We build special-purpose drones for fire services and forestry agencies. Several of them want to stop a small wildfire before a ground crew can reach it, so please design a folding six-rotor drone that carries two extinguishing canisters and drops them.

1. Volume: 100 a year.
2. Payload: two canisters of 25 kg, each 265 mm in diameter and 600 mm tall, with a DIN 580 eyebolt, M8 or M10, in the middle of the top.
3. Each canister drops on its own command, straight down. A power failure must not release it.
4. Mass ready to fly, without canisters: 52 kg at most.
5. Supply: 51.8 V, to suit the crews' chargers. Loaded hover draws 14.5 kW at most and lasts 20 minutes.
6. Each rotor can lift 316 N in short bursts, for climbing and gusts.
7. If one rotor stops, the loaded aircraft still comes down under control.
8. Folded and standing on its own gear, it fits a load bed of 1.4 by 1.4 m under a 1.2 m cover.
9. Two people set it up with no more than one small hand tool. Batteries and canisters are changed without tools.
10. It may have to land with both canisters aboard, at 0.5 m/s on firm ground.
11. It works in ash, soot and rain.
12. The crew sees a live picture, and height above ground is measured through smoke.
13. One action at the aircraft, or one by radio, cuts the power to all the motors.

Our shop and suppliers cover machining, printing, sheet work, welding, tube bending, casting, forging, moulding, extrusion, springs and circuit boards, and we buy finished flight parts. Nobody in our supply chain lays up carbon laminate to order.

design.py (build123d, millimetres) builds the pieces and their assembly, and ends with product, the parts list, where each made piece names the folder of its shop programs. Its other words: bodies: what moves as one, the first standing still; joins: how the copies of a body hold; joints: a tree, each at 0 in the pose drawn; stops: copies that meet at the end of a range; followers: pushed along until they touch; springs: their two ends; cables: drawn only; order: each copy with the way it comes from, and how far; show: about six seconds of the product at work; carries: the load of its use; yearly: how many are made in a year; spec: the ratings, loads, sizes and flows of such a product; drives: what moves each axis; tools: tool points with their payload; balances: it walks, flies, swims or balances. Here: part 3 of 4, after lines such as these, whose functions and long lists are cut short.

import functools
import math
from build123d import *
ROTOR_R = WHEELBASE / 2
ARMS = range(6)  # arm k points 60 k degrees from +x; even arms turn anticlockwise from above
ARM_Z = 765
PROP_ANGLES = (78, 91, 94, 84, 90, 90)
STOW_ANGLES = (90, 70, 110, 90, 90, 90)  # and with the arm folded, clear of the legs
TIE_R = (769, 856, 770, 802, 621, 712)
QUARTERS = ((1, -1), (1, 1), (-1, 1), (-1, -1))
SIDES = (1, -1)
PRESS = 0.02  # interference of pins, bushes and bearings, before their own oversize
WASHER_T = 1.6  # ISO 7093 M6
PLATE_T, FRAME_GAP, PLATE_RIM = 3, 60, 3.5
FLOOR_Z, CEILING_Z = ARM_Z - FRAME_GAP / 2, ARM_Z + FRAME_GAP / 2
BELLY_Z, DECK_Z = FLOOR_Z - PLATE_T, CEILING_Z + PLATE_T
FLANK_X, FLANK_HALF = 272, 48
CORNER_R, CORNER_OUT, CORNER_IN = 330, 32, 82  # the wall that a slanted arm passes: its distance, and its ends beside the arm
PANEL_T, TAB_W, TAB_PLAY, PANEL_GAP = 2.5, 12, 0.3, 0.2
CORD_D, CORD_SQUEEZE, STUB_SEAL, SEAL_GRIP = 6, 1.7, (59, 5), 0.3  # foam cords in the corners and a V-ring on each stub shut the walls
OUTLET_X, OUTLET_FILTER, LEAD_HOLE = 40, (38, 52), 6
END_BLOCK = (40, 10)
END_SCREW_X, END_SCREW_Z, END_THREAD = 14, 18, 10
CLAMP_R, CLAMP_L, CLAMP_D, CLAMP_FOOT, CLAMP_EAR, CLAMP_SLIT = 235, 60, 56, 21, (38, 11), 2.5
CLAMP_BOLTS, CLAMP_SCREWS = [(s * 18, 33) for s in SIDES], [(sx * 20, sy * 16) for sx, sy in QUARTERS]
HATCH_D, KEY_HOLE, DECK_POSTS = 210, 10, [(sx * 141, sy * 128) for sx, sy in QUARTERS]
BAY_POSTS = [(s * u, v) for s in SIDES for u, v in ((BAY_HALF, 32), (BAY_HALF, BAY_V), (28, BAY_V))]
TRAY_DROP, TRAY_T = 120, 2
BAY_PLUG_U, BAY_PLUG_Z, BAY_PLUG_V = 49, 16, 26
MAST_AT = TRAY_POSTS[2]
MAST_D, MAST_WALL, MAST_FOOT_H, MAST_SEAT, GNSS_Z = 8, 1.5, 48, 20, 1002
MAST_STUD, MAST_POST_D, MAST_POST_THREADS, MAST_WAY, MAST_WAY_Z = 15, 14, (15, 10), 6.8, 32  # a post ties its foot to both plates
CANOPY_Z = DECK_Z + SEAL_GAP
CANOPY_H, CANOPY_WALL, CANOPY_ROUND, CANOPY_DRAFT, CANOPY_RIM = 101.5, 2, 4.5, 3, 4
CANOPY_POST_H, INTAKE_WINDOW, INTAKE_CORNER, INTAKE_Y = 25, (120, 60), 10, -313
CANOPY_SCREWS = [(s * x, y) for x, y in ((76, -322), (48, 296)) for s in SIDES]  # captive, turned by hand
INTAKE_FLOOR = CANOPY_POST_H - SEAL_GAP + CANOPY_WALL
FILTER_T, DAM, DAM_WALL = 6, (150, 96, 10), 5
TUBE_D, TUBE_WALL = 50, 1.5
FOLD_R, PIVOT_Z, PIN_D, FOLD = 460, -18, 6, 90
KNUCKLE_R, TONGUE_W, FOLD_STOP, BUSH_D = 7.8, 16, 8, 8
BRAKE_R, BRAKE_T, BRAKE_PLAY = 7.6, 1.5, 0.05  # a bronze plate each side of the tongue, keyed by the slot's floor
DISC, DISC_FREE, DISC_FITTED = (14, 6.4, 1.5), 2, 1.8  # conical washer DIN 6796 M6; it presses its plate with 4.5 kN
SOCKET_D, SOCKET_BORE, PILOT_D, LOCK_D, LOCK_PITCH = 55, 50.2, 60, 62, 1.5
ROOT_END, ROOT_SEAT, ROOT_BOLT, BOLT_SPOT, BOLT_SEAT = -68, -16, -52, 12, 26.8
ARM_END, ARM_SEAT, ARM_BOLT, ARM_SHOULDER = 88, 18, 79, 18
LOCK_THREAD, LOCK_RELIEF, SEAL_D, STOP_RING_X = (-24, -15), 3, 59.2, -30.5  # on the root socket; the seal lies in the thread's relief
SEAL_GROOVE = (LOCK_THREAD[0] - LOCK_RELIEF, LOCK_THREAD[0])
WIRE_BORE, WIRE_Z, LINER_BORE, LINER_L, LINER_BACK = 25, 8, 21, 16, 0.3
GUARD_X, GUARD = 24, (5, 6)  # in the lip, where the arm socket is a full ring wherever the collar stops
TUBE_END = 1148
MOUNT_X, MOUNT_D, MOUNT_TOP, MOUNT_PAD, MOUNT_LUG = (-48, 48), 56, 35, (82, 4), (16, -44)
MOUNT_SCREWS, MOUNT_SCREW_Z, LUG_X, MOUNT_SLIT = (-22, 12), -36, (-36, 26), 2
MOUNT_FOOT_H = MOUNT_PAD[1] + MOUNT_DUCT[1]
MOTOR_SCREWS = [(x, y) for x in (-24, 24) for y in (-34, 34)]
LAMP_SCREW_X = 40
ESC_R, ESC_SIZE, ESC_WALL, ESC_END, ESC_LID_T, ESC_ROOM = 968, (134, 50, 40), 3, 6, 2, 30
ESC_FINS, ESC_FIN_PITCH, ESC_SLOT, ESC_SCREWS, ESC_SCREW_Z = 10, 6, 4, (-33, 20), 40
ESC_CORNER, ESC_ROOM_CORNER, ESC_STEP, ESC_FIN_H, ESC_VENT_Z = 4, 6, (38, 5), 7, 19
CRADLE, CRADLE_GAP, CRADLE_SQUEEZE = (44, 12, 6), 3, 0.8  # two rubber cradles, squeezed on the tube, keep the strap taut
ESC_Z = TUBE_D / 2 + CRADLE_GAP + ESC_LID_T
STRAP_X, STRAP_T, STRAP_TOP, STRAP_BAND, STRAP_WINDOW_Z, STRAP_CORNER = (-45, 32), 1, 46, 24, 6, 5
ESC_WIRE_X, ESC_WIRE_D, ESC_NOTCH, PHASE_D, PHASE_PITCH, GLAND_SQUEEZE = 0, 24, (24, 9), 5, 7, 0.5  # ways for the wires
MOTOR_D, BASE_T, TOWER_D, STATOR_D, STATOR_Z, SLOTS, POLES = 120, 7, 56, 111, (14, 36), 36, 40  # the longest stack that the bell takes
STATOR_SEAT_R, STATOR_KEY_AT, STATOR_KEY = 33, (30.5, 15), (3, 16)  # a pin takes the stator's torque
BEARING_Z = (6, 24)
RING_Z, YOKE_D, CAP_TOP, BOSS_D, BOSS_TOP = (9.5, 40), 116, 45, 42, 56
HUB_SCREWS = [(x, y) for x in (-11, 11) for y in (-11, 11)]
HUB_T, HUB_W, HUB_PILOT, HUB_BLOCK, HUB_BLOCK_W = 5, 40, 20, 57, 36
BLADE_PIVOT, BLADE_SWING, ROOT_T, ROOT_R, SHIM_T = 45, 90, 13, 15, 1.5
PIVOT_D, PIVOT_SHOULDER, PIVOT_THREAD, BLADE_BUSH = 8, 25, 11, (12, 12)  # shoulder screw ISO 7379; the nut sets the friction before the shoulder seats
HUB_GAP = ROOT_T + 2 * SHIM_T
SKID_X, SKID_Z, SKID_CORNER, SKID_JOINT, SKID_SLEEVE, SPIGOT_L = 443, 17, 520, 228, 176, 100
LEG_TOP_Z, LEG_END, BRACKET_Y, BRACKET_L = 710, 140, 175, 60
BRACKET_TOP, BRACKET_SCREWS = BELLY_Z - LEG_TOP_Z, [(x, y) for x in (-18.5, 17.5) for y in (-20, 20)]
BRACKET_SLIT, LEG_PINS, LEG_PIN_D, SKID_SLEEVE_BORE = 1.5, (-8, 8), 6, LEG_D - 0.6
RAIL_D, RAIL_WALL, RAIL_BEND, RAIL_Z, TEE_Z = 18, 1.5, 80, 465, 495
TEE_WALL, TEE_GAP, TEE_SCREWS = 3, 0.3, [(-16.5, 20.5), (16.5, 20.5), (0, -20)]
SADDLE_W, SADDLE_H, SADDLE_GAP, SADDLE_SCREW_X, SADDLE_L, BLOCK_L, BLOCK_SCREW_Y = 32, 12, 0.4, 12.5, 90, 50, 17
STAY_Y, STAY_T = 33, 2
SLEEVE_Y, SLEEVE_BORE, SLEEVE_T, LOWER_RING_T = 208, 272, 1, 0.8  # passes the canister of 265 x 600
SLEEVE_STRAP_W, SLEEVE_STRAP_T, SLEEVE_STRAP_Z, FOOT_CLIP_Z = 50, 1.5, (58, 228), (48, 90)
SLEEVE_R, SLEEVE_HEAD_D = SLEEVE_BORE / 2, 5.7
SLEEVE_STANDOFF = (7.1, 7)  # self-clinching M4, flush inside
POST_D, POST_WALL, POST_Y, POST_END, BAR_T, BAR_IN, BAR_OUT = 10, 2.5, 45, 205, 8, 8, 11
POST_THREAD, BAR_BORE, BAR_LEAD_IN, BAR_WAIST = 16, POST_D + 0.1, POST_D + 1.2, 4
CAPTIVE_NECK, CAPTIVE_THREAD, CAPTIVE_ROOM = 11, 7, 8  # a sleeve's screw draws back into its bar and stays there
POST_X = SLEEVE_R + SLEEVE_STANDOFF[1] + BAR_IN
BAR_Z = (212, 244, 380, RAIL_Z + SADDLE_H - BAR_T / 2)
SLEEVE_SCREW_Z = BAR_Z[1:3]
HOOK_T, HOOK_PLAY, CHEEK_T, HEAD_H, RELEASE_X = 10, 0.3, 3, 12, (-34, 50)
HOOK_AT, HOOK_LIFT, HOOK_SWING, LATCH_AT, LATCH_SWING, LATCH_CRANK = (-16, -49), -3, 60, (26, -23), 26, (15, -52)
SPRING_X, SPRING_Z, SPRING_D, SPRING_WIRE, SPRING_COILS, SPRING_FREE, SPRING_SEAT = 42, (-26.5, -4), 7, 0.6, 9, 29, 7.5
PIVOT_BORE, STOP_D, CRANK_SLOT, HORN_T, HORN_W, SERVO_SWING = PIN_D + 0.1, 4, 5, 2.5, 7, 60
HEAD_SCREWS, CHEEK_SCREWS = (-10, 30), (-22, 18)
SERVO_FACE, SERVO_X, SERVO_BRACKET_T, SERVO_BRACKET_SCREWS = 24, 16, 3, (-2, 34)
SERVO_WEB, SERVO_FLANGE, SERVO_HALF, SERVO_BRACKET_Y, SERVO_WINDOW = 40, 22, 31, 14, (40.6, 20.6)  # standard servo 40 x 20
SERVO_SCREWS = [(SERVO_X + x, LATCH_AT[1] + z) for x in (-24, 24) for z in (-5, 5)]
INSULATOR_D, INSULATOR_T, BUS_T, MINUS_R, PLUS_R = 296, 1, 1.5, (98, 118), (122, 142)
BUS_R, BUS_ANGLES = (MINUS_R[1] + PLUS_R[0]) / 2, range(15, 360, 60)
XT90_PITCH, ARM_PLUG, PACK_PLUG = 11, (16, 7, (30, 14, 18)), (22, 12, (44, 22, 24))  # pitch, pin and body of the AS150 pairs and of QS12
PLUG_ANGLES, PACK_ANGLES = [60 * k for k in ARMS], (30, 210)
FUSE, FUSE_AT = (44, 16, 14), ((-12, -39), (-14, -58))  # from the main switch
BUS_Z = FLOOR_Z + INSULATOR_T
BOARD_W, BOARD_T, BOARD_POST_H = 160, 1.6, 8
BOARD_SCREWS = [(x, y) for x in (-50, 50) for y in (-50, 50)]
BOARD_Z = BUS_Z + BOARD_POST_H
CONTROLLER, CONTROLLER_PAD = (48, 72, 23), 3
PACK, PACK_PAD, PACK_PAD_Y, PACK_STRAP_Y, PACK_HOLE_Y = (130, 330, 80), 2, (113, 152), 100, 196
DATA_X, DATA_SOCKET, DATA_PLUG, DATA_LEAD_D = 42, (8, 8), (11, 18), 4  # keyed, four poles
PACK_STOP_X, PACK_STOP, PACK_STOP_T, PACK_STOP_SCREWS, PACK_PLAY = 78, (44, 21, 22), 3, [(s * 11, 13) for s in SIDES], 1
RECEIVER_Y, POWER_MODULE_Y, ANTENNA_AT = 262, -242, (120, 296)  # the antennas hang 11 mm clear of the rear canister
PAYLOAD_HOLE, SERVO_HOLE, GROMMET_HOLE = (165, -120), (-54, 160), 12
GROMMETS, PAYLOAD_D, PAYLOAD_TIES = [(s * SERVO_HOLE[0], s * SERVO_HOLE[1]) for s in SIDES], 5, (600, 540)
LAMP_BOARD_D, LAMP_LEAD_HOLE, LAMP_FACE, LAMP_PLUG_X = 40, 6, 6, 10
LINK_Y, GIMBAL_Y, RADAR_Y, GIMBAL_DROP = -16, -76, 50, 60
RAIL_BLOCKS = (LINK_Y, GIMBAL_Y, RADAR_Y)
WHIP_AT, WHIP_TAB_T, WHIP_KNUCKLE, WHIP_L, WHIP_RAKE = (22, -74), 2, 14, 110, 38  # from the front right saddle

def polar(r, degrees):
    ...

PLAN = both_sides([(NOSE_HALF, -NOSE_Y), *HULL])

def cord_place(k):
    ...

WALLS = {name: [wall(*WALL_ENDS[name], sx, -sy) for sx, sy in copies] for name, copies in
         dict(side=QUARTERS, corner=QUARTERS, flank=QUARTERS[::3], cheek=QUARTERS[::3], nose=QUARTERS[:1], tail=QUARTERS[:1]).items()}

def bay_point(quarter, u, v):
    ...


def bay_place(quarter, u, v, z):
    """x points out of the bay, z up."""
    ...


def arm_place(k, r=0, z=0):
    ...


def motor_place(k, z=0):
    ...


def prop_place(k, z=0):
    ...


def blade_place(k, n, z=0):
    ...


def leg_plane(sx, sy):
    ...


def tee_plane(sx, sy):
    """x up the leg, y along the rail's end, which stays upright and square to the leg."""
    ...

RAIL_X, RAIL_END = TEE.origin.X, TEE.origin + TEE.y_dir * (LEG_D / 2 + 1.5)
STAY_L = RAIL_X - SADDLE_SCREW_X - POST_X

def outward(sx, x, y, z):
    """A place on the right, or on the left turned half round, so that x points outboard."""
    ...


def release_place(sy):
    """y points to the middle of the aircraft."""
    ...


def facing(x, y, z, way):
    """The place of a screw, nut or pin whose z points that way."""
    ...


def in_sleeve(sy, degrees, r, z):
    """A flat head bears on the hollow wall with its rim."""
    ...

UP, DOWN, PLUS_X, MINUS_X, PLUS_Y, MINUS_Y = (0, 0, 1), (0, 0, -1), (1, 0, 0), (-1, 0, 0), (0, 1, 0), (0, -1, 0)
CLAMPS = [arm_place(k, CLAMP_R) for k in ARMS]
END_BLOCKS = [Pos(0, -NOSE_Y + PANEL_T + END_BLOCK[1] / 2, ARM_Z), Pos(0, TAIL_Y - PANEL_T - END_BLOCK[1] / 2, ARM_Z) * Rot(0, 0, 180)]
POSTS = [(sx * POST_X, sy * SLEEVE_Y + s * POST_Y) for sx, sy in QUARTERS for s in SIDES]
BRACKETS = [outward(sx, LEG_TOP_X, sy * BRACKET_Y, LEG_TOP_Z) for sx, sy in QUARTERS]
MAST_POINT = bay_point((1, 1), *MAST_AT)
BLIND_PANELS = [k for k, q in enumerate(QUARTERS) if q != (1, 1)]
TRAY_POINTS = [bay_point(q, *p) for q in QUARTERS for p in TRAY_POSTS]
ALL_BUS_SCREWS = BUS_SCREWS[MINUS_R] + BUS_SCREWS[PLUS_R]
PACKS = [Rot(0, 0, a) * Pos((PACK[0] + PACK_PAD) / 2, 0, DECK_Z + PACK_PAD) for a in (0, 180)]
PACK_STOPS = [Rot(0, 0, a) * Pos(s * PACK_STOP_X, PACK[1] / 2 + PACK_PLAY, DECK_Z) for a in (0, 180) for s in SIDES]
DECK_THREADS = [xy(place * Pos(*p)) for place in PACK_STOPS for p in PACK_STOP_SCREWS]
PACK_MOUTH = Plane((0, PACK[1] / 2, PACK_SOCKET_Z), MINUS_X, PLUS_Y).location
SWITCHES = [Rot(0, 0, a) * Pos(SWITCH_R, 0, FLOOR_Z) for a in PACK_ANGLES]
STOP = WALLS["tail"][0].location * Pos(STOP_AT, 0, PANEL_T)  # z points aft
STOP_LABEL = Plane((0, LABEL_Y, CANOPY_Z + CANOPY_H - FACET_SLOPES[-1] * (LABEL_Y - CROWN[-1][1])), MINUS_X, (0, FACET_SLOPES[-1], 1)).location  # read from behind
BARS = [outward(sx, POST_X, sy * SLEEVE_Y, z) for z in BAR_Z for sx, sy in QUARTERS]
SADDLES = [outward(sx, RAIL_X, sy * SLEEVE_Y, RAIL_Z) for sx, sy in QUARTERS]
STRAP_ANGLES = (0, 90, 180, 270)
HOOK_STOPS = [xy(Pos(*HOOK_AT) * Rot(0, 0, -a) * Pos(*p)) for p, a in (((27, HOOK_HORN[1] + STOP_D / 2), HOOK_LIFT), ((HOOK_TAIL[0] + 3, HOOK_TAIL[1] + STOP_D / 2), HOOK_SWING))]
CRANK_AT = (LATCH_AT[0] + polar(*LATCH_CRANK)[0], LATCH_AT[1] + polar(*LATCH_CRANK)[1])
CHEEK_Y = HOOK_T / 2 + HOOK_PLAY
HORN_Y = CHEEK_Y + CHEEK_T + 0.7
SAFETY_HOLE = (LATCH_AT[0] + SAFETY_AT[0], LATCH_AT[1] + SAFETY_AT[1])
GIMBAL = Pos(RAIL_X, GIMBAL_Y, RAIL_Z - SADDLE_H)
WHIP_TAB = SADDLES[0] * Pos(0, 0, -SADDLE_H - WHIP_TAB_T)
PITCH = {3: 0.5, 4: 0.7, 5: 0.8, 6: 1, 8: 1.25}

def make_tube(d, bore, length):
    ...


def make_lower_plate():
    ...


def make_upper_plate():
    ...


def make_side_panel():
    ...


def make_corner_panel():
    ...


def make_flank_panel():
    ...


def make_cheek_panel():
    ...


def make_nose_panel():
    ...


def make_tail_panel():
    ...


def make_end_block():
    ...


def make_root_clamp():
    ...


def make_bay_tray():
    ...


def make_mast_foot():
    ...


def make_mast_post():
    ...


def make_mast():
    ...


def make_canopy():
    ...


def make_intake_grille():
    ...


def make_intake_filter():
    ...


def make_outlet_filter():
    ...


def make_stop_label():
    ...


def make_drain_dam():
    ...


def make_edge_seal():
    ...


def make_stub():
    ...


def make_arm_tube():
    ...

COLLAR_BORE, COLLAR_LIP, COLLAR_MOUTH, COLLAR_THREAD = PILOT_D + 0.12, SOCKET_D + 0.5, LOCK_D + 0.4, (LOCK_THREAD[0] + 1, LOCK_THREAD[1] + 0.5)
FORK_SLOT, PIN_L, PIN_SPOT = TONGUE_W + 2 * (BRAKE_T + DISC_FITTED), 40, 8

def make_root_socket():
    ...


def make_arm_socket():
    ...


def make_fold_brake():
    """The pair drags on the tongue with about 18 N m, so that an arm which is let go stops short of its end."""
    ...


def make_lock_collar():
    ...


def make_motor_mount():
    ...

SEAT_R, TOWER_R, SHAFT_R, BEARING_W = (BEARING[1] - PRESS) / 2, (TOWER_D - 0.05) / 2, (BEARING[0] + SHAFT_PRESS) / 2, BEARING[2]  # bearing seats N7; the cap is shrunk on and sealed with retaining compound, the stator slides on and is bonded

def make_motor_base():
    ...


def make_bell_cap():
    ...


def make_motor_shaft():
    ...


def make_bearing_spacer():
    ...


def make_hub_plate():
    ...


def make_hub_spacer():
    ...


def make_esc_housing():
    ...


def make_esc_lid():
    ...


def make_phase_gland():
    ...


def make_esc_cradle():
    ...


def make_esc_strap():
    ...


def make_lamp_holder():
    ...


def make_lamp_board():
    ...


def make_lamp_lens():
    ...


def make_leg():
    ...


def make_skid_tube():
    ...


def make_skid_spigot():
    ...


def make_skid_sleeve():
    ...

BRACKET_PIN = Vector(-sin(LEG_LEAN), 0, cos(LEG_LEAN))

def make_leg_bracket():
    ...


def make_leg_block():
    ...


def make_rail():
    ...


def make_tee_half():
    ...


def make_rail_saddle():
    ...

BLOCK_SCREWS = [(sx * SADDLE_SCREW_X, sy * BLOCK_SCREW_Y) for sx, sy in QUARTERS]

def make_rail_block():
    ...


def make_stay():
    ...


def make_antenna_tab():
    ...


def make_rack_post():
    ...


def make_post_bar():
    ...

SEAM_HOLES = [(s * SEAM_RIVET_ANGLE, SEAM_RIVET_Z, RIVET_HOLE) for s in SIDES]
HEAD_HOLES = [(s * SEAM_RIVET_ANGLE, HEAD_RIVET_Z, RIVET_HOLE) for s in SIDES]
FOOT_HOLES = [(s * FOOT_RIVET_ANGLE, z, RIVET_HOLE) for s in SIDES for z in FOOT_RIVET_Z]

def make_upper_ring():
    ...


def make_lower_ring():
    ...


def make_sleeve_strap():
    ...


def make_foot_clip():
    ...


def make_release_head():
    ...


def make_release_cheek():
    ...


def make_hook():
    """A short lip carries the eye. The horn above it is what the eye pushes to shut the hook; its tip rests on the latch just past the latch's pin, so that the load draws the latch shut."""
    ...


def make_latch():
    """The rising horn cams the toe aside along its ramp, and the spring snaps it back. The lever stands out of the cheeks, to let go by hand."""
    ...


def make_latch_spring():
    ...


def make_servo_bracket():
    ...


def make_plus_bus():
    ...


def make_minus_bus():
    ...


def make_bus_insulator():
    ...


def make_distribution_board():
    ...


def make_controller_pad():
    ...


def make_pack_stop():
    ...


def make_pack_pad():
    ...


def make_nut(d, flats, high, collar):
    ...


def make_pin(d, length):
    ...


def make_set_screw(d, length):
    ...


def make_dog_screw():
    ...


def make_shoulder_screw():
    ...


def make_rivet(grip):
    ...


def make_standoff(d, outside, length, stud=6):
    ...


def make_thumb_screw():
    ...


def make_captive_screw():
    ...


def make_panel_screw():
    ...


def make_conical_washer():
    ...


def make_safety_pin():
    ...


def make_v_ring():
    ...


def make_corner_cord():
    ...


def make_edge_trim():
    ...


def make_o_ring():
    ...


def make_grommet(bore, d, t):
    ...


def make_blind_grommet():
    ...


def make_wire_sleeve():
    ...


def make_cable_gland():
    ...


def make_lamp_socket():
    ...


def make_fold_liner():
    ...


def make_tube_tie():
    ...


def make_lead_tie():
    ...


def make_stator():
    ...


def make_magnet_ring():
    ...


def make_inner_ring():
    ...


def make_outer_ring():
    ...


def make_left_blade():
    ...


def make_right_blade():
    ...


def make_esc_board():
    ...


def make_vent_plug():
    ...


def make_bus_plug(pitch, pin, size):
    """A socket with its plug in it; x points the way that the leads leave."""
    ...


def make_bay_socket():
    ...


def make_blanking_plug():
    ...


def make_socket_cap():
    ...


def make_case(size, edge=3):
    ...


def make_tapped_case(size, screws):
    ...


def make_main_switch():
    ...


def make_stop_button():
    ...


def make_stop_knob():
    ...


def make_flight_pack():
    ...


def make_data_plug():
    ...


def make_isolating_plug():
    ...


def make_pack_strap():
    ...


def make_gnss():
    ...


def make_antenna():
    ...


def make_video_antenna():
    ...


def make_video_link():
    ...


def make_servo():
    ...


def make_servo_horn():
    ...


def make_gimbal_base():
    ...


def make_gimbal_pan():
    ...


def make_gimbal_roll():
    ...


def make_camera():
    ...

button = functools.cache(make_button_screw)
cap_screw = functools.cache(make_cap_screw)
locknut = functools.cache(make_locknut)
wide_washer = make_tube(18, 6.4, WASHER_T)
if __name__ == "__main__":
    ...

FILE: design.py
    ALONG_X, ALONG_Y, UPRIGHT, OVER = Rot(0, 90, 0), Rot(-90, 0, 0), Rot(90, 0, 0), Rot(0, 180, 0)
    bay_sockets = [p.location * Pos(BAY_PLUG_U, BAY_PLUG_Z) * (Pos() if sx * sy < 0 else Pos(0, 0, PANEL_T) * OVER) for p, (sx, sy) in zip(WALLS["side"], QUARTERS)]
    frame_posts = [bay_point(q, *p) for q in QUARTERS for p in BAY_POSTS] + DECK_POSTS
    folds = [arm_place(k, FOLD_R) for k in ARMS]
    mounts = [arm_place(k, ROTOR_R) for k in ARMS]
    motors = [motor_place(k) for k in ARMS]
    controllers = [arm_place(k, ESC_R) for k in ARMS]
    lamps = [arm_place(k, TUBE_END) * ALONG_X for k in ARMS]
    blades = [(k, n) for k in ARMS for n in (0, 1)]
    releases = [release_place(sy) for sy in SIDES]
    tees = [tee_plane(*q).location for q in QUARTERS]
    foot_clips = [(sy, 180 - 90 * sy) for sy in SIDES]
    mast = Pos(*MAST_POINT, 0)
    lead_holes = [bay_place(q, MAST_AT[0], 0, ARM_Z) * ALONG_X for q in QUARTERS]
    brakes = [p * Pos(0, s * TONGUE_W / 2, PIVOT_Z) * Rot(-90 * s, 0, 0) for p in folds for s in SIDES]
    sleeve_screws = [(sx, sy, z) for z in SLEEVE_SCREW_Z for sx, sy in QUARTERS]

    def copies(piece, places):
        return [place * piece for place in places]

    assembly = Compound(children=[
        Pos(0, 0, BELLY_Z) * make_lower_plate(),  # Lower plate-1
        Pos(0, 0, CEILING_Z) * make_upper_plate(),  # Upper plate-1
        *copies(make_side_panel(), [p.location for p in WALLS["side"]]),  # Side panel
        *copies(make_corner_panel(), [p.location for p in WALLS["corner"]]),  # Corner panel
        *copies(make_flank_panel(), [p.location for p in WALLS["flank"]]),  # Flank panel
        *copies(make_cheek_panel(), [p.location for p in WALLS["cheek"]]),  # Cheek panel
        WALLS["nose"][0].location * make_nose_panel(),  # Nose panel-1
        WALLS["tail"][0].location * make_tail_panel(),  # Tail panel-1
        *copies(make_corner_cord(), [cord_place(k) for k in range(len(PLAN))]),  # Corner seal
        *copies(make_outlet_filter(), [WALLS["tail"][0].location * Pos(s * OUTLET_X, 0, -FILTER_T) for s in SIDES]),  # Outlet filter
        lead_holes[1] * Pos(0, 0, -PANEL_T) * make_grommet(3, LEAD_HOLE, PANEL_T),  # Mast grommet-1
        *copies(make_blind_grommet(), [lead_holes[k] for k in BLIND_PANELS]),  # Blind grommet
        *copies(make_end_block(), END_BLOCKS),  # End block
        *copies(button(3, 8), [p * facing(sx * END_SCREW_X, -END_BLOCK[1] / 2 - PANEL_T, sz * END_SCREW_Z, MINUS_Y) for p in END_BLOCKS for sx, sz in QUARTERS]),  # Panel screw
        *copies(button(4, 12), [p * facing(0, 0, s * (FRAME_GAP / 2 + PLATE_T), (0, 0, s)) for s in SIDES for p in END_BLOCKS]),  # Block screw
        *copies(make_root_clamp(), CLAMPS),  # Root clamp
        *copies(cap_screw(5, 20), [p * Pos(x, y, CLAMP_EAR[1]) for p in CLAMPS for x, y in CLAMP_BOLTS]),  # Clamp bolt
        *copies(make_dog_screw(), [p * Pos(0, 0, FRAME_GAP / 2) for p in CLAMPS]),  # Stub key
        *copies(button(5, 10), [p * facing(x, y, s * (FRAME_GAP / 2 + PLATE_T), (0, 0, s)) for s in SIDES for p in CLAMPS for x, y in CLAMP_SCREWS]),  # Clamp foot screw
        *copies(make_standoff(3, 6, FRAME_GAP, 4), [Pos(*p, FLOOR_Z) for p in frame_posts]),  # Bay post
        *copies(button(3, 8), [Pos(*p, DECK_Z) for p in frame_posts]),  # Bay screw
        *copies(make_standoff(3, 8, TRAY_DROP, 4), [facing(*p, BELLY_Z, DOWN) for p in TRAY_POINTS if p != MAST_POINT]),  # Tray post
        facing(*MAST_POINT, BELLY_Z, DOWN) * make_standoff(3, 8, TRAY_DROP, MAST_POST_THREADS[1]),  # Mast tray post-1
        *copies(make_bay_tray(), [bay_place(q, 0, 0, BELLY_Z - TRAY_DROP - TRAY_T) for q in QUARTERS]),  # Bay tray
        *copies(button(3, 8), [facing(*p, BELLY_Z - TRAY_DROP - TRAY_T, DOWN) for p in TRAY_POINTS]),  # Tray screw
        *copies(make_bay_socket(), bay_sockets),  # Bay socket
        bay_sockets[0] * make_blanking_plug(),  # Blanking plug-1
        *copies(make_socket_cap(), bay_sockets[1:]),  # Socket cap
        Pos(0, 0, DECK_Z) * make_edge_seal(),  # Edge seal-1
        Pos(0, 0, CANOPY_Z) * make_canopy(),  # Canopy-1
        STOP_LABEL * make_stop_label(),  # Stop label-1
        Pos(0, INTAKE_Y, CANOPY_Z + INTAKE_FLOOR) * make_intake_grille(),  # Intake grille-1
        *copies(make_intake_filter(), [Pos(0, INTAKE_Y, z) for z in (CANOPY_Z + INTAKE_FLOOR - FILTER_T, FLOOR_Z)]),  # Intake filter
        Pos(0, INTAKE_Y, FLOOR_Z) * make_drain_dam(),  # Drain dam-1
        *copies(make_standoff(4, 8, CANOPY_POST_H, 10), [Pos(*p, DECK_Z) for p in CANOPY_SCREWS]),  # Canopy post
        *copies(locknut(4), [facing(*p, CEILING_Z, DOWN) for p in CANOPY_SCREWS]),  # Canopy post nut
        *copies(make_panel_screw(), [Pos(*p, CANOPY_Z + INTAKE_FLOOR) for p in CANOPY_SCREWS]),  # Canopy screw
        mast * Pos(0, 0, DECK_Z) * make_mast_foot(),  # Mast foot-1
        bay_place((1, 1), *MAST_AT, FLOOR_Z) * make_mast_post(),  # Mast post-1
        bay_place((1, 1), *MAST_AT, FLOOR_Z) * facing(-MAST_POST_D / 2, 0, MAST_WAY_Z, PLUS_X) * make_tube(MAST_WAY + SEAL_GRIP, 5.6, (MAST_POST_D - MAST_WAY) / 2),  # Lead bush-1
        mast * Pos(0, 0, DECK_Z + MAST_FOOT_H - MAST_SEAT) * make_mast(),  # Mast-1
        mast * Pos(0, 0, GNSS_Z) * make_gnss(),  # Satellite antenna-1

        *copies(make_stub(), folds),  # Root stub
        *copies(make_v_ring(), [arm_place(k, CORNER_R if k % 3 else FLANK_X) * ALONG_X for k in ARMS]),  # Stub seal
        *copies(make_root_socket(), folds),  # Root socket
        *copies(make_arm_socket(), folds),  # Arm socket
        *copies(make_lock_collar(), folds),  # Lock collar

        *copies(make_set_screw(*GUARD), [p * Pos(GUARD_X, 0, SOCKET_D / 2 + GUARD[1]) for p in folds]),  # Collar guard
        *copies(make_o_ring(), [p * Pos(sum(SEAL_GROOVE) / 2, 0, 0) * ALONG_X for p in folds]),  # Collar seal
        *copies(make_pin(PIN_D, PIN_L), [p * Pos(0, -PIN_L / 2, PIVOT_Z) * ALONG_Y for p in folds]),  # Fold pin
        *copies(make_tube(BUSH_D + 2 * PRESS, PIN_D + 0.05, TONGUE_W / 2), [p * Pos(0, y, PIVOT_Z) * ALONG_Y for p in folds for y in (0, -TONGUE_W / 2)]),  # Fold bush
        *copies(make_fold_brake(), brakes),  # Fold brake
        *copies(make_conical_washer(), [p * Pos(0, 0, BRAKE_T) for p in brakes]),  # Fold spring washer
        *copies(make_fold_liner(), [p * facing(s * LINER_BACK, 0, WIRE_Z, (s, 0, 0)) for p in folds for s in SIDES]),  # Fold liner
        *copies(cap_screw(4, 60), [p * facing(x, -BOLT_SEAT, 0, MINUS_Y) for p in folds for x in (ROOT_BOLT, ARM_BOLT)]),  # Cross bolt
        *copies(locknut(4), [p * facing(x, BOLT_SEAT, 0, PLUS_Y) for p in folds for x in (ROOT_BOLT, ARM_BOLT)]),  # Cross nut
        *copies(make_arm_tube(), folds),  # Arm tube
        *copies(make_tube_tie(), [arm_place(k, TIE_R[k]) for k in ARMS]),  # Tube tie

        *copies(make_motor_mount(), mounts),  # Motor mount
        *copies(cap_screw(5, 16), [p * facing(x, -MOUNT_LUG[0] / 2, MOUNT_SCREW_Z, MINUS_Y) for p in mounts for x in MOUNT_SCREWS]),  # Mount screw
        *copies(cap_screw(4, 16), [p * facing(x, y, -MOUNT_FOOT_H, DOWN) for p in motors for x, y in MOTOR_SCREWS]),  # Motor screw
        *copies(make_motor_base(), motors),  # Motor base
        *copies(make_stator(), motors),  # Stator
        *copies(make_pin(*STATOR_KEY), [p * Pos(*polar(*STATOR_KEY_AT), STATOR_Z[0] - STATOR_KEY[1] / 2) for p in motors]),  # Stator key
        *copies(make_outer_ring(), [p * Pos(0, 0, z) for p in motors for z in BEARING_Z]),  # Bearing outer ring
        *copies(make_inner_ring(), [p * Pos(0, 0, z) for p in motors for z in BEARING_Z]),  # Bearing inner ring
        *copies(make_bearing_spacer(), [p * Pos(0, 0, z + BEARING_W) for p in motors for z in BEARING_Z]),  # Bearing spacer
        *copies(make_motor_shaft(), motors),  # Motor shaft
        *copies(wide_washer, [p * Pos(0, 0, BEARING_Z[0] - WASHER_T) for p in motors]),  # Shaft washer
        *copies(button(6, 12), [p * facing(0, 0, BEARING_Z[0] - WASHER_T, DOWN) for p in motors]),  # Shaft screw
        *copies(make_magnet_ring(), [prop_place(k) for k in ARMS]),  # Magnet ring
        *copies(make_bell_cap(), [prop_place(k) for k in ARMS]),  # Bell cap
        *copies(make_hub_plate(), [prop_place(k, z) for k in ARMS for z in (BOSS_TOP, BOSS_TOP + HUB_T + HUB_GAP)]),  # Hub plate
        *copies(make_hub_spacer(), [prop_place(k, BOSS_TOP + HUB_T) for k in ARMS]),  # Hub spacer
        *copies(button(4, 35), [prop_place(k, BOSS_TOP + 2 * HUB_T + HUB_GAP) * Pos(*p) for k in ARMS for p in HUB_SCREWS]),  # Hub screw
        *copies(make_left_blade(), [blade_place(k, n) for k, n in blades if k % 2 == 0]),  # Left blade
        *copies(make_right_blade(), [blade_place(k, n) for k, n in blades if k % 2]),  # Right blade
        *copies(make_tube(BLADE_BUSH[0] - 0.05, PIVOT_D, BLADE_BUSH[1]), [blade_place(k, n, -BLADE_BUSH[1] / 2) for k, n in blades]),  # Blade bush
        *copies(make_tube(26, 8.4, SHIM_T), [blade_place(k, n, z) for k, n in blades for z in (-HUB_GAP / 2, ROOT_T / 2)]),  # Blade washer
        *copies(make_shoulder_screw(), [blade_place(k, n, HUB_GAP / 2 + HUB_T) for k, n in blades]),  # Blade bolt
        *copies(wide_washer, [blade_place(k, n, -HUB_GAP / 2 - HUB_T) * OVER for k, n in blades]),  # Blade nut washer
        *copies(locknut(6), [blade_place(k, n, -HUB_GAP / 2 - HUB_T - WASHER_T) * OVER for k, n in blades]),  # Blade nut
        *copies(make_esc_housing(), [p * Pos(0, 0, ESC_Z) for p in controllers]),  # Controller housing
        *copies(make_esc_board(), [p * Pos(0, 0, ESC_Z + ESC_ROOM) for p in controllers]),  # Speed controller
        *copies(make_esc_lid(), [p * Pos(0, 0, ESC_Z - ESC_LID_T) for p in controllers]),  # Controller lid
        *copies(make_esc_cradle(), [p * Plane.YZ.location * Pos(0, 0, x - CRADLE[2] / 2) for p in controllers for x in ESC_SCREWS]),  # Controller cradle
        *copies(make_wire_sleeve(), [p * Pos(ESC_WIRE_X, 0, ESC_Z) for p in controllers]),  # Wire sleeve
        *copies(make_phase_gland(), [p * Plane.YZ.location * Pos(0, ESC_Z + ESC_NOTCH[1] / 2, ESC_SIZE[0] / 2 - ESC_END + 1) for p in controllers]),  # Phase gland
        *copies(make_vent_plug(), [p * facing(-ESC_SIZE[0] / 2, 0, ESC_Z + ESC_VENT_Z, MINUS_X) for p in controllers]),  # Vent plug
        *copies(make_esc_strap(), controllers),  # Controller strap
        *copies(button(3, 6), [p * facing(x, s * (TUBE_D / 2 + STRAP_T), ESC_SCREW_Z, (0, s, 0)) for p in controllers for s in SIDES for x in ESC_SCREWS]),  # Strap screw
        *copies(make_lamp_holder(), lamps),  # Lamp holder
        *copies(make_lamp_socket(), lamps),  # Lamp socket
        *copies(make_lamp_board(), [p * Pos(0, 0, LAMP_FACE) for p in lamps]),  # Lamp board
        *copies(make_lamp_lens(), [p * Pos(0, 0, 3) for p in lamps]),  # Lamp lens
        *copies(button(3, 10), [p * facing(LAMP_SCREW_X, s * MOUNT_D / 2, 0, (0, s, 0)) for p in mounts for s in SIDES]),  # Lamp screw

        *copies(make_leg(), [leg_plane(*q).location for q in QUARTERS]),  # Leg
        *copies(make_skid_tube(), [Pos(sx * SKID_X, -SKID_JOINT, SKID_Z) * ALONG_Y for sx in SIDES]),  # Skid tube
        *copies(make_skid_spigot(), [Pos(sx * SKID_X, sy * SKID_JOINT - SPIGOT_L / 2, SKID_Z) * ALONG_Y for sx, sy in QUARTERS]),  # Skid spigot
        *copies(make_skid_sleeve(), [Pos(sx * SKID_X, sy * SKID_JOINT - SKID_SLEEVE / 2, SKID_Z) * ALONG_Y for sx, sy in QUARTERS]),  # Skid sleeve
        *copies(make_leg_bracket(), BRACKETS),  # Leg bracket
        *copies(make_pin(LEG_PIN_D, 32), [p * Pos(0, y, 0) * facing(*(-16 * BRACKET_PIN), BRACKET_PIN) for p in BRACKETS for y in LEG_PINS]),  # Leg pin
        *copies(make_leg_block(), [p * Pos((BRACKET_SCREWS[0][0] + BRACKET_SCREWS[-1][0]) / 2, 0, FLOOR_Z - LEG_TOP_Z) for p in BRACKETS]),  # Leg block
        *copies(cap_screw(5, 100), [p * Pos(x, y, DECK_Z - LEG_TOP_Z) for p in BRACKETS for x, y in BRACKET_SCREWS if x < 0]),  # Bracket clamp screw
        *copies(cap_screw(5, 80), [p * Pos(x, y, DECK_Z - LEG_TOP_Z) for p in BRACKETS for x, y in BRACKET_SCREWS if x > 0]),  # Bracket screw
        *copies(make_rail(), [Pos(sx * RAIL_X, 0, RAIL_Z) * Rot(0, 0, 90) * UPRIGHT for sx in SIDES]),  # Rail
        *copies(make_tee_half(), [p * Rot(0, a, 0) for p in tees for a in (0, 180)]),  # Tee half
        *copies(cap_screw(3, 12), [p * Pos(x, y, TEE_GAP + TEE_WALL) for p in tees for x, y in TEE_SCREWS]),  # Tee screw
        *copies(locknut(3), [p * Pos(x, y, -TEE_GAP - TEE_WALL) * OVER for p in tees for x, y in TEE_SCREWS]),  # Tee nut
        *copies(make_rail_saddle(), [p * Rot(0, a, 0) for a in (0, 180) for p in SADDLES]),  # Rail saddle
        *copies(make_stay(), [outward(sx, POST_X + STAY_L / 2, sy * SLEEVE_Y + s * STAY_Y, RAIL_Z + SADDLE_H) for sx, sy in QUARTERS for s in SIDES]),  # Stay
        *copies(button(3, 25), [p * Pos(-SADDLE_SCREW_X, s * STAY_Y, SADDLE_H + STAY_T) for p in SADDLES for s in SIDES]),  # Upper saddle screw
        *copies(button(3, 20), [p * facing(SADDLE_SCREW_X, s * STAY_Y, -SADDLE_H - WHIP_TAB_T * (k == 0), DOWN) for k, p in enumerate(SADDLES) for s in SIDES]),  # Lower saddle screw
        *copies(button(3, 10), [p * Pos(0, s * STAY_Y, BAR_T / 2 + STAY_T) for p in BARS[-4:] for s in SIDES]),  # Stay screw

        *copies(make_rack_post(), [Pos(*p, POST_END) for p in POSTS]),  # Rack post
        *copies(button(6, 16), [Pos(*p, FLOOR_Z) for p in POSTS]),  # Post screw
        *copies(make_post_bar(), BARS),  # Post bar
        *copies(make_set_screw(4, 6), [outward(sx, POST_X + BAR_OUT, sy * (SLEEVE_Y + s * POST_Y), z) * ALONG_X for z in BAR_Z for sx, sy in QUARTERS for s in SIDES if (z, s) != (BAR_Z[2], 1)]),  # Bar set screw
        *copies(make_thumb_screw(), [outward(sx, POST_X + POST_D / 2, sy * (SLEEVE_Y + POST_Y), BAR_Z[2]) * ALONG_X for sx, sy in QUARTERS]),  # Thumb screw
        *copies(make_upper_ring(), [Pos(0, sy * SLEEVE_Y, 0) * Rot(0, 0, 90 * sy) for sy in SIDES]),  # Upper sleeve
        *copies(make_lower_ring(), [Pos(0, sy * SLEEVE_Y, 0) * Rot(0, 0, 90 * sy) for sy in SIDES]),  # Lower sleeve
        *copies(make_sleeve_strap(), [Pos(0, sy * SLEEVE_Y, 0) * Rot(0, 0, a) for sy in SIDES for a in STRAP_ANGLES]),  # Sleeve strap
        *copies(make_foot_clip(), [Pos(0, sy * SLEEVE_Y, 0) * Rot(0, 0, a) for sy, a in foot_clips]),  # Foot clip
        *copies(make_rivet(SLEEVE_T + LOWER_RING_T + SLEEVE_STRAP_T), [in_sleeve(sy, a + b, SLEEVE_R, z) for sy in SIDES for a in STRAP_ANGLES for b, z, d in SEAM_HOLES]),  # Seam rivet
        *copies(make_rivet(LOWER_RING_T + SLEEVE_STRAP_T), [in_sleeve(sy, a + b, SLEEVE_R + SLEEVE_T, z) for sy in SIDES for a in STRAP_ANGLES
                                                        for b, z, d in HEAD_HOLES + FOOT_HOLES * ((sy, a) not in foot_clips)]),  # Strap rivet
        *copies(make_rivet(LOWER_RING_T + 2 * SLEEVE_STRAP_T), [in_sleeve(sy, a + b, SLEEVE_R + SLEEVE_T, z) for sy, a in foot_clips for b, z, d in FOOT_HOLES]),  # Clip rivet
        *copies(make_tube(SLEEVE_STANDOFF[0], 4, SLEEVE_STANDOFF[1]), [outward(sx, SLEEVE_R, sy * SLEEVE_Y, z) * ALONG_X for sx, sy, z in sleeve_screws]),  # Sleeve spacer
        *copies(make_captive_screw(), [outward(sx, POST_X + BAR_WAIST, sy * SLEEVE_Y, z) * ALONG_X for sx, sy, z in sleeve_screws]),  # Sleeve screw

        *copies(make_release_head(), releases),  # Release head
        *copies(make_release_cheek(), [p * Pos(0, y, 0) * UPRIGHT for p in releases for y in (-CHEEK_Y, CHEEK_Y + CHEEK_T)]),  # Release cheek
        *copies(make_hook(), [p * Pos(HOOK_AT[0], 0, HOOK_AT[1]) * UPRIGHT for p in releases]),  # Hook
        *copies(make_latch(), [p * Pos(LATCH_AT[0], 0, LATCH_AT[1]) * UPRIGHT for p in releases]),  # Latch
        *copies(make_pin(PIN_D, 16), [p * Pos(x, -8, z) * ALONG_Y for p in releases for x, z in (HOOK_AT, LATCH_AT)]),  # Release pin
        *copies(make_pin(STOP_D, 16), [p * Pos(x, -8, z) * ALONG_Y for p in releases for x, z in HOOK_STOPS]),  # Hook stop
        *copies(make_pin(STOP_D, 16), [p * Pos(CRANK_AT[0], HORN_Y + HORN_T - 16, CRANK_AT[1]) * ALONG_Y for p in releases]),  # Latch pin
        *copies(make_safety_pin(), [p * Pos(SAFETY_HOLE[0], -CHEEK_Y - CHEEK_T, SAFETY_HOLE[1]) * UPRIGHT for p in releases]),  # Safety pin
        *copies(make_latch_spring(), [p * Pos(SPRING_X, 0, SPRING_Z[0]) for p in releases]),  # Latch spring
        *copies(button(4, 25), [p * facing(x, CHEEK_Y + CHEEK_T, -HEAD_H / 2, PLUS_Y) for p in releases for x in CHEEK_SCREWS]),  # Cheek bolt
        *copies(locknut(4), [p * facing(x, -CHEEK_Y - CHEEK_T, -HEAD_H / 2, MINUS_Y) for p in releases for x in CHEEK_SCREWS]),  # Cheek nut
        *copies(cap_screw(5, 12), [p * Pos(x, 0, PLATE_T) for p in releases for x in HEAD_SCREWS]),  # Release screw
        *copies(make_servo_bracket(), [p * Pos(0, SERVO_FACE, 0) for p in releases]),  # Servo bracket
        *copies(button(3, 6), [p * Pos(x, SERVO_FACE + SERVO_BRACKET_Y, PLATE_T) for p in releases for x in SERVO_BRACKET_SCREWS]),  # Servo bracket screw
        *copies(make_servo(), releases),  # Servo
        *copies(make_servo_horn(), [p * Pos(LATCH_AT[0], 0, LATCH_AT[1]) for p in releases]),  # Servo horn
        *copies(button(3, 6), [p * facing(x, SERVO_FACE - 2.5, z, MINUS_Y) for p in releases for x, z in SERVO_SCREWS]),  # Servo screw

        *copies(make_grommet(3, GROMMET_HOLE, PLATE_T), [Pos(*p, BELLY_Z) for p in GROMMETS]),  # Grommet
        Pos(*PAYLOAD_HOLE, BELLY_Z) * OVER * make_cable_gland(),  # Payload gland-1
        Pos(*PAYLOAD_HOLE, FLOOR_Z) * make_nut(12, 15, 3, 0),  # Gland nut-1
        *copies(make_lead_tie(), [Pos(*POSTS[0], z) for z in PAYLOAD_TIES]),  # Lead tie
        Pos(0, 0, FLOOR_Z) * make_bus_insulator(),  # Bus insulator-1
        Pos(0, 0, BUS_Z) * make_plus_bus(),  # Plus bus-1
        Pos(0, 0, BUS_Z) * make_minus_bus(),  # Minus bus-1
        *copies(button(3, 6), [Pos(*p, BUS_Z + BUS_T) for p in ALL_BUS_SCREWS]),  # Bus screw
        *copies(make_bus_plug(*ARM_PLUG), [Rot(0, 0, a) * Pos(BUS_R, 0, BUS_Z + BUS_T) for a in PLUG_ANGLES]),  # Bus plug
        *copies(make_bus_plug(*PACK_PLUG), [Rot(0, 0, a) * Pos(BUS_R, 0, BUS_Z + BUS_T) for a in PACK_ANGLES]),  # Pack plug
        *copies(make_main_switch(), SWITCHES),  # Main switch
        *copies(make_case(FUSE, 2), [p * Pos(*at) for p in SWITCHES for at in FUSE_AT]),  # Bay fuse
        STOP * make_stop_button(),  # Stop button-1
        STOP * make_stop_knob(),  # Stop knob-1
        STOP * Pos(0, 0, -PANEL_T) * OVER * make_nut(16, 19, 3, 0),  # Stop nut-1
        *copies(make_standoff(3, 6, BOARD_POST_H), [Pos(*p, BUS_Z) for p in BOARD_SCREWS]),  # Board post
        Pos(0, 0, BOARD_Z) * make_distribution_board(),  # Distribution board-1
        *copies(button(3, 6), [Pos(*p, BOARD_Z + BOARD_T) for p in BOARD_SCREWS]),  # Board screw
        Pos(0, 0, BOARD_Z + BOARD_T) * make_controller_pad(),  # Flight controller pad-1
        Pos(0, 0, BOARD_Z + BOARD_T + CONTROLLER_PAD) * make_case(CONTROLLER),  # Flight controller-1
        Pos(0, RECEIVER_Y, FLOOR_Z) * make_case((76, 59, 11)),  # Receiver-1
        Pos(0, POWER_MODULE_Y, FLOOR_Z) * make_case((54, 35, 15)),  # Power module-1
        *copies(make_antenna(), [facing(s * ANTENNA_AT[0], ANTENNA_AT[1], BELLY_Z, DOWN) for s in SIDES]),  # Radio antenna
        *copies(make_nut(6, 10, 3.2, 0), [*(Pos(s * ANTENNA_AT[0], ANTENNA_AT[1], FLOOR_Z) for s in SIDES), WHIP_TAB * Pos(*WHIP_AT, WHIP_TAB_T)]),  # Antenna nut
        *copies(make_pack_pad(), [Pos(0, s * y, DECK_Z) for y in PACK_PAD_Y for s in SIDES] + [Plane.YZ.location * Pos(0, DECK_Z + z, -PACK_PAD / 2) for z in (20, 60)]),  # Pack pad
        *copies(make_pack_stop(), PACK_STOPS),  # Pack stop
        *copies(button(4, 8), [Pos(*p, DECK_Z + PACK_STOP_T) for p in DECK_THREADS]),  # Pack stop screw
        *copies(make_edge_trim(), [Pos(0, 0, CEILING_Z) * Rot(0, 0, a) for a in (0, 180)]),  # Edge trim
        *copies(make_flight_pack(), PACKS),  # Flight pack
        *copies(make_isolating_plug(), [p * PACK_MOUTH for p in PACKS]),  # Isolating plug
        *copies(make_data_plug(), [p * PACK_MOUTH * Pos(DATA_X, 0) for p in PACKS]),  # Data plug
        *copies(make_pack_strap(), [Pos(0, s * PACK_STRAP_Y, DECK_Z) for s in SIDES]),  # Pack strap
        *copies(make_rail_block(), [Pos(RAIL_X, y, RAIL_Z) * Rot(0, a, 0) for y in RAIL_BLOCKS for a in (0, 180)]),  # Rail block
        Pos(RAIL_X, LINK_Y, RAIL_Z + SADDLE_H) * make_video_link(),  # Video link-1
        WHIP_TAB * make_antenna_tab(),  # Antenna tab-1
        WHIP_TAB * Pos(*WHIP_AT) * OVER * make_video_antenna(),  # Video antenna-1
        Pos(RAIL_X, RADAR_Y, RAIL_Z - SADDLE_H) * OVER * make_tapped_case((60, 60, 22), BLOCK_SCREWS),  # Radar-1
        *copies(button(3, 30), [facing(RAIL_X + x, at + y, RAIL_Z + s * SADDLE_H, (0, 0, s)) for at, s in zip(RAIL_BLOCKS, (-1, 1, 1)) for x, y in BLOCK_SCREWS]),  # Rail block screw
        GIMBAL * make_gimbal_base(),  # Gimbal base-1
        GIMBAL * make_gimbal_pan(),  # Gimbal pan arm-1
        GIMBAL * Pos(0, 0, -GIMBAL_DROP) * make_gimbal_roll(),  # Gimbal roll arm-1
        GIMBAL * Pos(0, 0, -GIMBAL_DROP) * make_camera(),  # Camera-1
    ])


# ---------------------------------------------------------------- the product
BLACK, CARBON = "#151517 anodised", "#17181a plastic"
AL6061, AL6063, AL7075, AL5052, LAMINATE = "aluminium 6061-T6", "aluminium 6063-T6", "aluminium 7075-T6", "aluminium 5052-H32", "phenolic laminate"


def made(name, material, finish, folder=None, **more):
    return {name: {"folder": folder or name.lower().replace(" ", "_"), "material": material, "finish": finish, **more}}


def thread(male, d, start, end, pitch=None):
    return {"male": male, "d": d, "pitch": pitch or PITCH[d], "from": list(start), "to": list(end)}


def unit(name, material, finish, grams, **more):
    return {"bought": name, "material": material, "finish": finish, "grams": grams, **more}


def standoff(d, length, stud, grams):
    return unit(f"round standoff M{d} x {length}, male and female", AL6061, BLACK, grams, threads=[thread(True, d, (0, 0, 0), (0, 0, -stud)), thread(False, d, (0, 0, length), (0, 0, length - min(10, length - 2)))])


def tapped(points, depth):
    return [thread(False, 3, (x, y, 0), (x, y, depth)) for x, y in points]


MOTOR = "frameless outrunner motor 111 x 22, 95 rpm/V, 52 V 98 A, 150 A peak"
BLADE = "carbon and epoxy blade of a 41 inch folding propeller, balanced in pairs, 4000 rpm"
SERVO = "sealed servo 5 V 3 A, 3.4 N m, gears 300:1"
GIMBAL_UNIT = "zoom camera on a gimbal with three direct-drive motors, 12 V 12 W"
STOP_UNIT = "latching stop button 16 mm, sealed, twist to release, two break contacts 60 V 1 A"
BRIGHT = {"Panel screw": "ISO7380 M3x8", "Bay screw": "ISO7380 M3x8", "Cross bolt": "ISO4762 M4x60", "Cross nut": "ISO10511 M4", "Strap screw": "ISO7380 M3x6", "Lamp screw": "ISO7380 M3x10",
          "Seam rivet": "RIVET 3x3.3", "Strap rivet": "RIVET 3x2.3", "Clip rivet": "RIVET 3x3.8", "Sleeve spacer": "STANDOFF M4x7", "Leg pin": "ISO2338 6x32", "Stator key": "ISO2338 3x16",
          "Release pin": "ISO2338 6x16", "Hook stop": "ISO2338 4x16", "Latch pin": "ISO2338 4x16", "Clamp foot screw": "ISO7380 M5x10", "Clamp bolt": "ISO4762 M5x20", "Shaft screw": "ISO7380 M6x12",
          "Bearing outer ring": "BEARING 6002", "Bearing inner ring": "BEARING 6002", "Board screw": "ISO7380 M3x6", "Antenna nut": "ISO4035 M6x0.75"}
DARK = {"Block screw": "ISO7380 M4x12", "Tray screw": "ISO7380 M3x8", "Pack stop screw": "ISO7380 M4x8", "Canopy post nut": "ISO10511 M4", "Mount screw": "ISO4762 M5x16", "Motor screw": "ISO4762 M4x16",
        "Hub screw": "ISO7380 M4x35", "Blade nut": "ISO7040 M6", "Bracket clamp screw": "ISO4762 M5x100", "Bracket screw": "ISO4762 M5x80", "Tee screw": "ISO4762 M3x12", "Tee nut": "ISO10511 M3",
        "Upper saddle screw": "ISO7380 M3x25", "Lower saddle screw": "ISO7380 M3x20", "Stay screw": "ISO7380 M3x10", "Post screw": "ISO7380 M6x16", "Bar set screw": "ISO4026 M4x6",
        "Cheek bolt": "ISO7380 M4x25", "Cheek nut": "ISO10511 M4", "Release screw": "ISO4762 M5x12", "Servo bracket screw": "ISO7380 M3x6",
        "Servo screw": "ISO7380 M3x6", "Rail block screw": "ISO7380 M3x30"}

pieces = {name: {"bought": size, "finish": "stainless steel"} for name, size in BRIGHT.items()} | {name: {"bought": size, "finish": "#2a2a2c paint"} for name, size in DARK.items()}
for material, finish, names in (
        (AL7075, BLACK, ("Lower plate", "Upper plate", "Arm socket", "Hub plate", "Release cheek", "Rack post")),
        (AL6061, BLACK, ("End block", "Root clamp", "Root stub", "Arm tube", "Motor base", "Bell cap", "Hub spacer", "Controller housing", "Lamp holder", "Leg", "Skid tube", "Rail", "Post bar", "Release head", "Mast post")),
        (AL6063, BLACK, ("Motor mount", "Leg bracket", "Leg block", "Rail saddle", "Rail block")),
        (AL5052, BLACK, ("Controller lid", "Controller strap", "Stay", "Upper sleeve", "Lower sleeve", "Sleeve strap", "Foot clip", "Servo bracket", "Pack stop", "Antenna tab")),
        (AL6061, "aluminium", ("Skid spigot", "Bearing spacer")),
        (LAMINATE, CARBON, ("Side panel", "Corner panel", "Flank panel", "Cheek panel", "Nose panel", "Tail panel", "Bay tray", "Intake grille", "Bus insulator")),
        ("PA6-GF30", CARBON, ("Tee half",)),
        ("foam", "black foam", ("Edge seal", "Flight controller pad", "Pack pad", "Intake filter", "Outlet filter")),
        ("rubber EPDM", "#30302e rubber", ("Skid sleeve", "Phase gland", "Controller cradle", "Drain dam")),
        ("ABS", "#dc121c paint", ("Canopy",)),
        ("PC", "clear", ("Lamp lens",)),
        ("stainless steel 303", "stainless steel", ("Motor shaft",)),
        ("stainless steel 303", "#151517 paint", ("Mast foot",)),
        ("stainless steel 316", "#151517 paint", ("Mast",)),
        ("phosphor bronze", "phosphor bronze", ("Fold brake",)),
        ("stainless steel 420", "stainless steel", ("Hook", "Latch")),
        ("stainless steel 304", "stainless steel", ("Latch spring",)),
        ("copper", "#b3261e paint", ("Plus bus",)),
        ("copper", "#1c1c1e paint", ("Minus bus",)),
        ("FR4", "#15171a plastic", ("Distribution board",)),
        ("FR4", "#f2f0c8 plastic", ("Lamp board",))):
    for name in names:
        pieces |= made(name, material, finish)
pieces |= made("Root socket", AL7075, BLACK, threads=[thread(True, LOCK_D, *((x, 0, 0) for x in LOCK_THREAD), LOCK_PITCH)])
pieces |= made("Lock collar", AL7075, BLACK, threads=[thread(False, LOCK_D, *((x, 0, 0) for x in COLLAR_THREAD), LOCK_PITCH)])
pieces |= {
    "Bay post": standoff(3, FRAME_GAP, 4, 4), "Tray post": standoff(3, TRAY_DROP, 4, 15), "Mast tray post": standoff(3, TRAY_DROP, MAST_POST_THREADS[1], 15),
    "Canopy post": standoff(4, CANOPY_POST_H, 10, 3), "Board post": standoff(3, BOARD_POST_H, 6, 1),
    "Collar seal": {"bought": "ORING 59.2x2", "material": "rubber EPDM", "finish": "black rubber"},
    "Collar guard": unit("set screw M5 x 6 with nylon tip", "stainless steel 304", "stainless steel", 0.7, threads=[thread(True, GUARD[0], (0, 0, 0), (0, 0, 0.5 - GUARD[1]))]),
    "Fold spring washer": unit(f"conical spring washer DIN 6796 M6, {DISC_FREE} mm high when free, {DISC_FITTED} mm fitted", "stainless spring steel 301", "stainless steel", 1.4),
    "Stub seal": unit("V-ring seal for a 50 mm shaft", "rubber NBR", "black rubber", 3),
    "Corner seal": unit("closed-cell foam cord 6 mm, bedded in sealant", "foam", "black foam", 0.5),

    "Canopy screw": unit("captive panel screw M4 with knurled knob, flare-in", "stainless steel 304", "#2a2a2c paint", 7, threads=[thread(True, 4, (0, 0, -CANOPY_WALL), (0, 0, -10))]),
    "Fold pin": unit("hardened dowel pin ISO 8734 6 x 40", "stainless steel 420", "stainless steel", 9),
    "Fold bush": unit("wrapped plain bush 6 x 8 x 8, steel lined with PTFE", "mild steel S235", "zinc steel", 1.3),
    "Fold liner": unit("cable bush 21 x 25 x 16 with rounded lips", "PA6", "black plastic", 2.5),
    "Stub key": unit("set screw with dog point ISO 4028 M6 x 8", "stainless steel 304", "stainless steel", 1, threads=[thread(True, 6, (0, 0, 0), (0, 0, TUBE_D / 2 - FRAME_GAP / 2))]),
    "Grommet": unit("cable grommet 3 x 12 x 3", "rubber EPDM", "black rubber", 1),
    "Mast grommet": unit("cable grommet 3 x 6 x 2.5", "rubber EPDM", "black rubber", 0.4),
    "Lead bush": unit("cable sleeve 5.6 x 7 x 3.6", "rubber EPDM", "black rubber", 0.1),
    "Blind grommet": unit("blind grommet 6 x 2.5", "rubber EPDM", "black rubber", 0.4),
    "Edge trim": unit("edge protection channel for 3 mm sheet", "rubber EPDM", "black rubber", 10),
    "Wire sleeve": unit("sleeve grommet 20 x 24 x 12", "rubber EPDM", "black rubber", 2),
    "Payload gland": {"bought": "GLAND M12", "finish": "black plastic"},
    "Gland nut": unit("locknut for a cable gland, M12 x 1.5", "PA6", "black plastic", 1, threads=[thread(False, 12, (0, 0, 0), (0, 0, 3), 1.5)]),
    "Lead tie": unit("cable tie 3.6 mm", "PA6", CARBON, 0.5),
    "Lamp socket": unit("keyed two-pole socket for a 6 mm hole, with a short lead, 1 A", "PA6", "white plastic", 1),
    "Tube tie": unit("rubber anchor band 6 mm", "rubber NR", "#17181a rubber", 4),
    "Stator": unit(MOTOR, "copper", "copper", 690),
    "Magnet ring": unit(MOTOR, "mild steel S235", "#141416 paint", 238),
    "Shaft washer": unit("washer ISO 7093 M6", "stainless steel 304", "stainless steel", 3),
    "Blade washer": unit("PTFE washer 8.4 x 26 x 1.5", "PTFE", "#26262a plastic", 1.5),
    "Left blade": {"bought": f"{BLADE}, anticlockwise", "finish": "#4b4b4b plastic", "grams": 150},
    "Right blade": {"bought": f"{BLADE}, clockwise", "finish": "#4b4b4b plastic", "grams": 150},
    "Blade bush": unit("plain bush 8 x 12 x 12", "phosphor bronze", "brass", 6.5),
    "Blade bolt": unit("shoulder screw ISO 7379 8 x 25, M6, class 12.9, nickel plated", "alloy steel 42CrMo4", "stainless steel", 17, threads=[thread(True, 6, (0, 0, -PIVOT_SHOULDER), (0, 0, -PIVOT_SHOULDER - PIVOT_THREAD))]),
    "Blade nut washer": unit("washer ISO 7093 M6", "stainless steel 304", "stainless steel", 3),
    "Speed controller": unit("field-oriented speed controller board 14S 120 A, 150 A peak, with three solder tabs and a 12 V lamp output", "FR4", "green plastic", 130),
    "Vent plug": unit("breather plug M6 with membrane and seal", "stainless steel 304", "stainless steel", 3, threads=[thread(True, 6, (0, 0, 0), (0, 0, -6))]),
    "Thumb screw": unit("long knurled thumb screw M4", AL6061, BLACK, 8, threads=[thread(True, 4, (0, 0, 0), (0, 0, 12))]),
    "Sleeve screw": unit("captive knurled thumb screw M4 x 18", "stainless steel 303", "#2a2a2c paint", 9, threads=[thread(True, 4, (0, 0, -CAPTIVE_NECK), (0, 0, -CAPTIVE_NECK - CAPTIVE_THREAD))]),
    "Safety pin": unit("detent pin 4 x 17 with ball and pull ring", "stainless steel 304", "stainless steel", 5),
    "Servo": unit(SERVO, AL6061, BLACK, 66),
    "Servo horn": unit(SERVO, AL6061, "dark red paint", 4),
    "Bus screw": unit("nylon button screw M3 x 6", "PA6", "white plastic", 0.1, threads=[thread(True, 3, (0, 0, 0), (0, 0, -6))]),
    "Bus plug": unit("pair of AS150 sockets with angled single-pole plugs, keyed by gender, 150 A, 200 A peak", "brass C360", "#b3261e plastic", 34),
    "Pack plug": unit("QS12 socket with angled plug, 300 A, 500 A peak", "brass C360", CARBON, 100),
    "Isolating plug": unit("QS12 anti-spark plug, 300 A, 500 A peak", "PA6", CARBON, 50),
    "Data plug": unit("keyed four-pole plug for a pack's CAN socket, 30 V 1 A", "PA6", CARBON, 6),
    "Main switch": unit("sealed solid-state main switch 100 V 300 A, 600 A peak, with precharge, stop loop and latching kill input", AL6061, BLACK, 220),
    "Bay fuse": unit("bolt-down fuse 70 V 80 A in a sealed holder", "PA6", CARBON, 25),
    "Stop button": unit(STOP_UNIT, "PA6", CARBON, 12, threads=[thread(True, 16, (0, 0, 0), (0, 0, -12), 1)]),
    "Stop knob": unit(STOP_UNIT, "PA6", "#c0281e plastic", 4),
    "Stop label": unit("printed self-adhesive label 128 x 60 x 0.5, black letters 12 mm high in three lines: RADIO STOP, ONLY UNTIL, BLADES REST", "PC", "#e8b21a plastic", 4.6),
    "Stop nut": unit("panel nut M16 x 1", "brass C360", "stainless steel", 3, threads=[thread(False, 16, (0, 0, 0), (0, 0, 3), 1)]),
    "Bay socket": unit("XT90 anti-spark panel socket, 90 A", "PA6", CARBON, 12),
    "Blanking plug": unit("XT90 blanking plug", "PA6", "#e8b21a plastic", 5),
    "Socket cap": unit("XT90 weather cap", "rubber EPDM", "black rubber", 1),
    "Flight controller": unit("flight controller with gyroscopes, accelerometers, barometer and two CAN ports, 5 V 3 W", AL6061, BLACK, 90),
    "Receiver": unit("2.4 GHz control receiver, 16 channels, 5 V 4 W", AL6061, BLACK, 60),
    "Power module": unit("flight controller power module, 52 V to 5 V 3 A, with two inputs behind diodes and a 2 A fuse in the lead of each", AL6061, BLACK, 40),
    "Radio antenna": unit("2.4 GHz whip antenna with bulkhead socket", "ABS", CARBON, 14, threads=[thread(True, 6, (0, 0, 0), (0, 0, -9), 0.75)]),
    "Video antenna": unit("5.8 GHz whip antenna with knuckle and bulkhead socket", "ABS", CARBON, 14, threads=[thread(True, 6, (0, 0, 0), (0, 0, -9), 0.75)]),
    "Satellite antenna": unit("satellite receiver with compass, 5 V 1 W", "ABS", "#4a2a34 plastic", 55),
    "Radar": unit("24 GHz radar altimeter, 12 V 2 W", "ABS", CARBON, 85, threads=tapped(BLOCK_SCREWS, 8)),
    "Video link": unit("1080p video transmitter with SMA socket, 5.8 GHz, 12 V 8 W", AL6061, "#3a3a3a paint", 110, threads=tapped(BLOCK_SCREWS, 8)),
    "Flight pack": unit("lithium polymer battery pack 14S 51.8 V 26 Ah, 300 A, 500 A peak, with fuse, protection board, thermistor, current sensor, QS12 socket and CAN socket", "PC", "#2b2f36 plastic", 7500),
    "Pack strap": unit("hook and loop strap 25 mm", "fabric", "black fabric", 22),
    "Gimbal base": unit(GIMBAL_UNIT, AL6061, "#2c2c2a paint", 70, threads=tapped(BLOCK_SCREWS, -4)),
    "Gimbal pan arm": unit(GIMBAL_UNIT, AL6061, "#2c2c2a paint", 50),
    "Gimbal roll arm": unit(GIMBAL_UNIT, AL6061, "#2c2c2a paint", 35),
    "Camera": unit(GIMBAL_UNIT, AL6061, "#2c2c2a paint", 70),
}


def nth(name, k, each=1):
    """The k-th set of copies, where they come in sets of each."""
    return [f"{name}-{k * each + n + 1}" for n in range(each)]


def one(name, k=0):
    return f"{name}-{k + 1}"


def blade(k, n):
    return one("Right blade" if k % 2 else "Left blade", k // 2 * 2 + n)


def at(place, x=0, y=0, z=0):
    return [round(v, 3) for v in (place * Pos(x, y, z)).position]


def way(place, direction):
    return [round(v, 5) for v in (place * Pos(*direction)).position - place.position]


def put(names, direction=None, travel=40, **more):
    step = {"put": [names] if isinstance(names, str) else names, **more}
    return step | {"from": list(direction), "travel": travel} if direction else step


def group(name, *steps):
    return {"group": name, "steps": list(steps)}


def stowed(k):
    """Before an arm folds, its collar is run back and its blades are laid along it."""
    return {f"collar {k + 1}": COLLAR_OFF, f"rotor {k + 1}": STOW_ANGLES[k] - PROP_ANGLES[k], f"blade {k + 1}a": BLADE_SWING, f"blade {k + 1}b": -BLADE_SWING}


bodies, joins, joints, stops, followers, springs, drives, cables = {"frame": ["Lower plate-1"]}, [], [], [], [], [], [], []
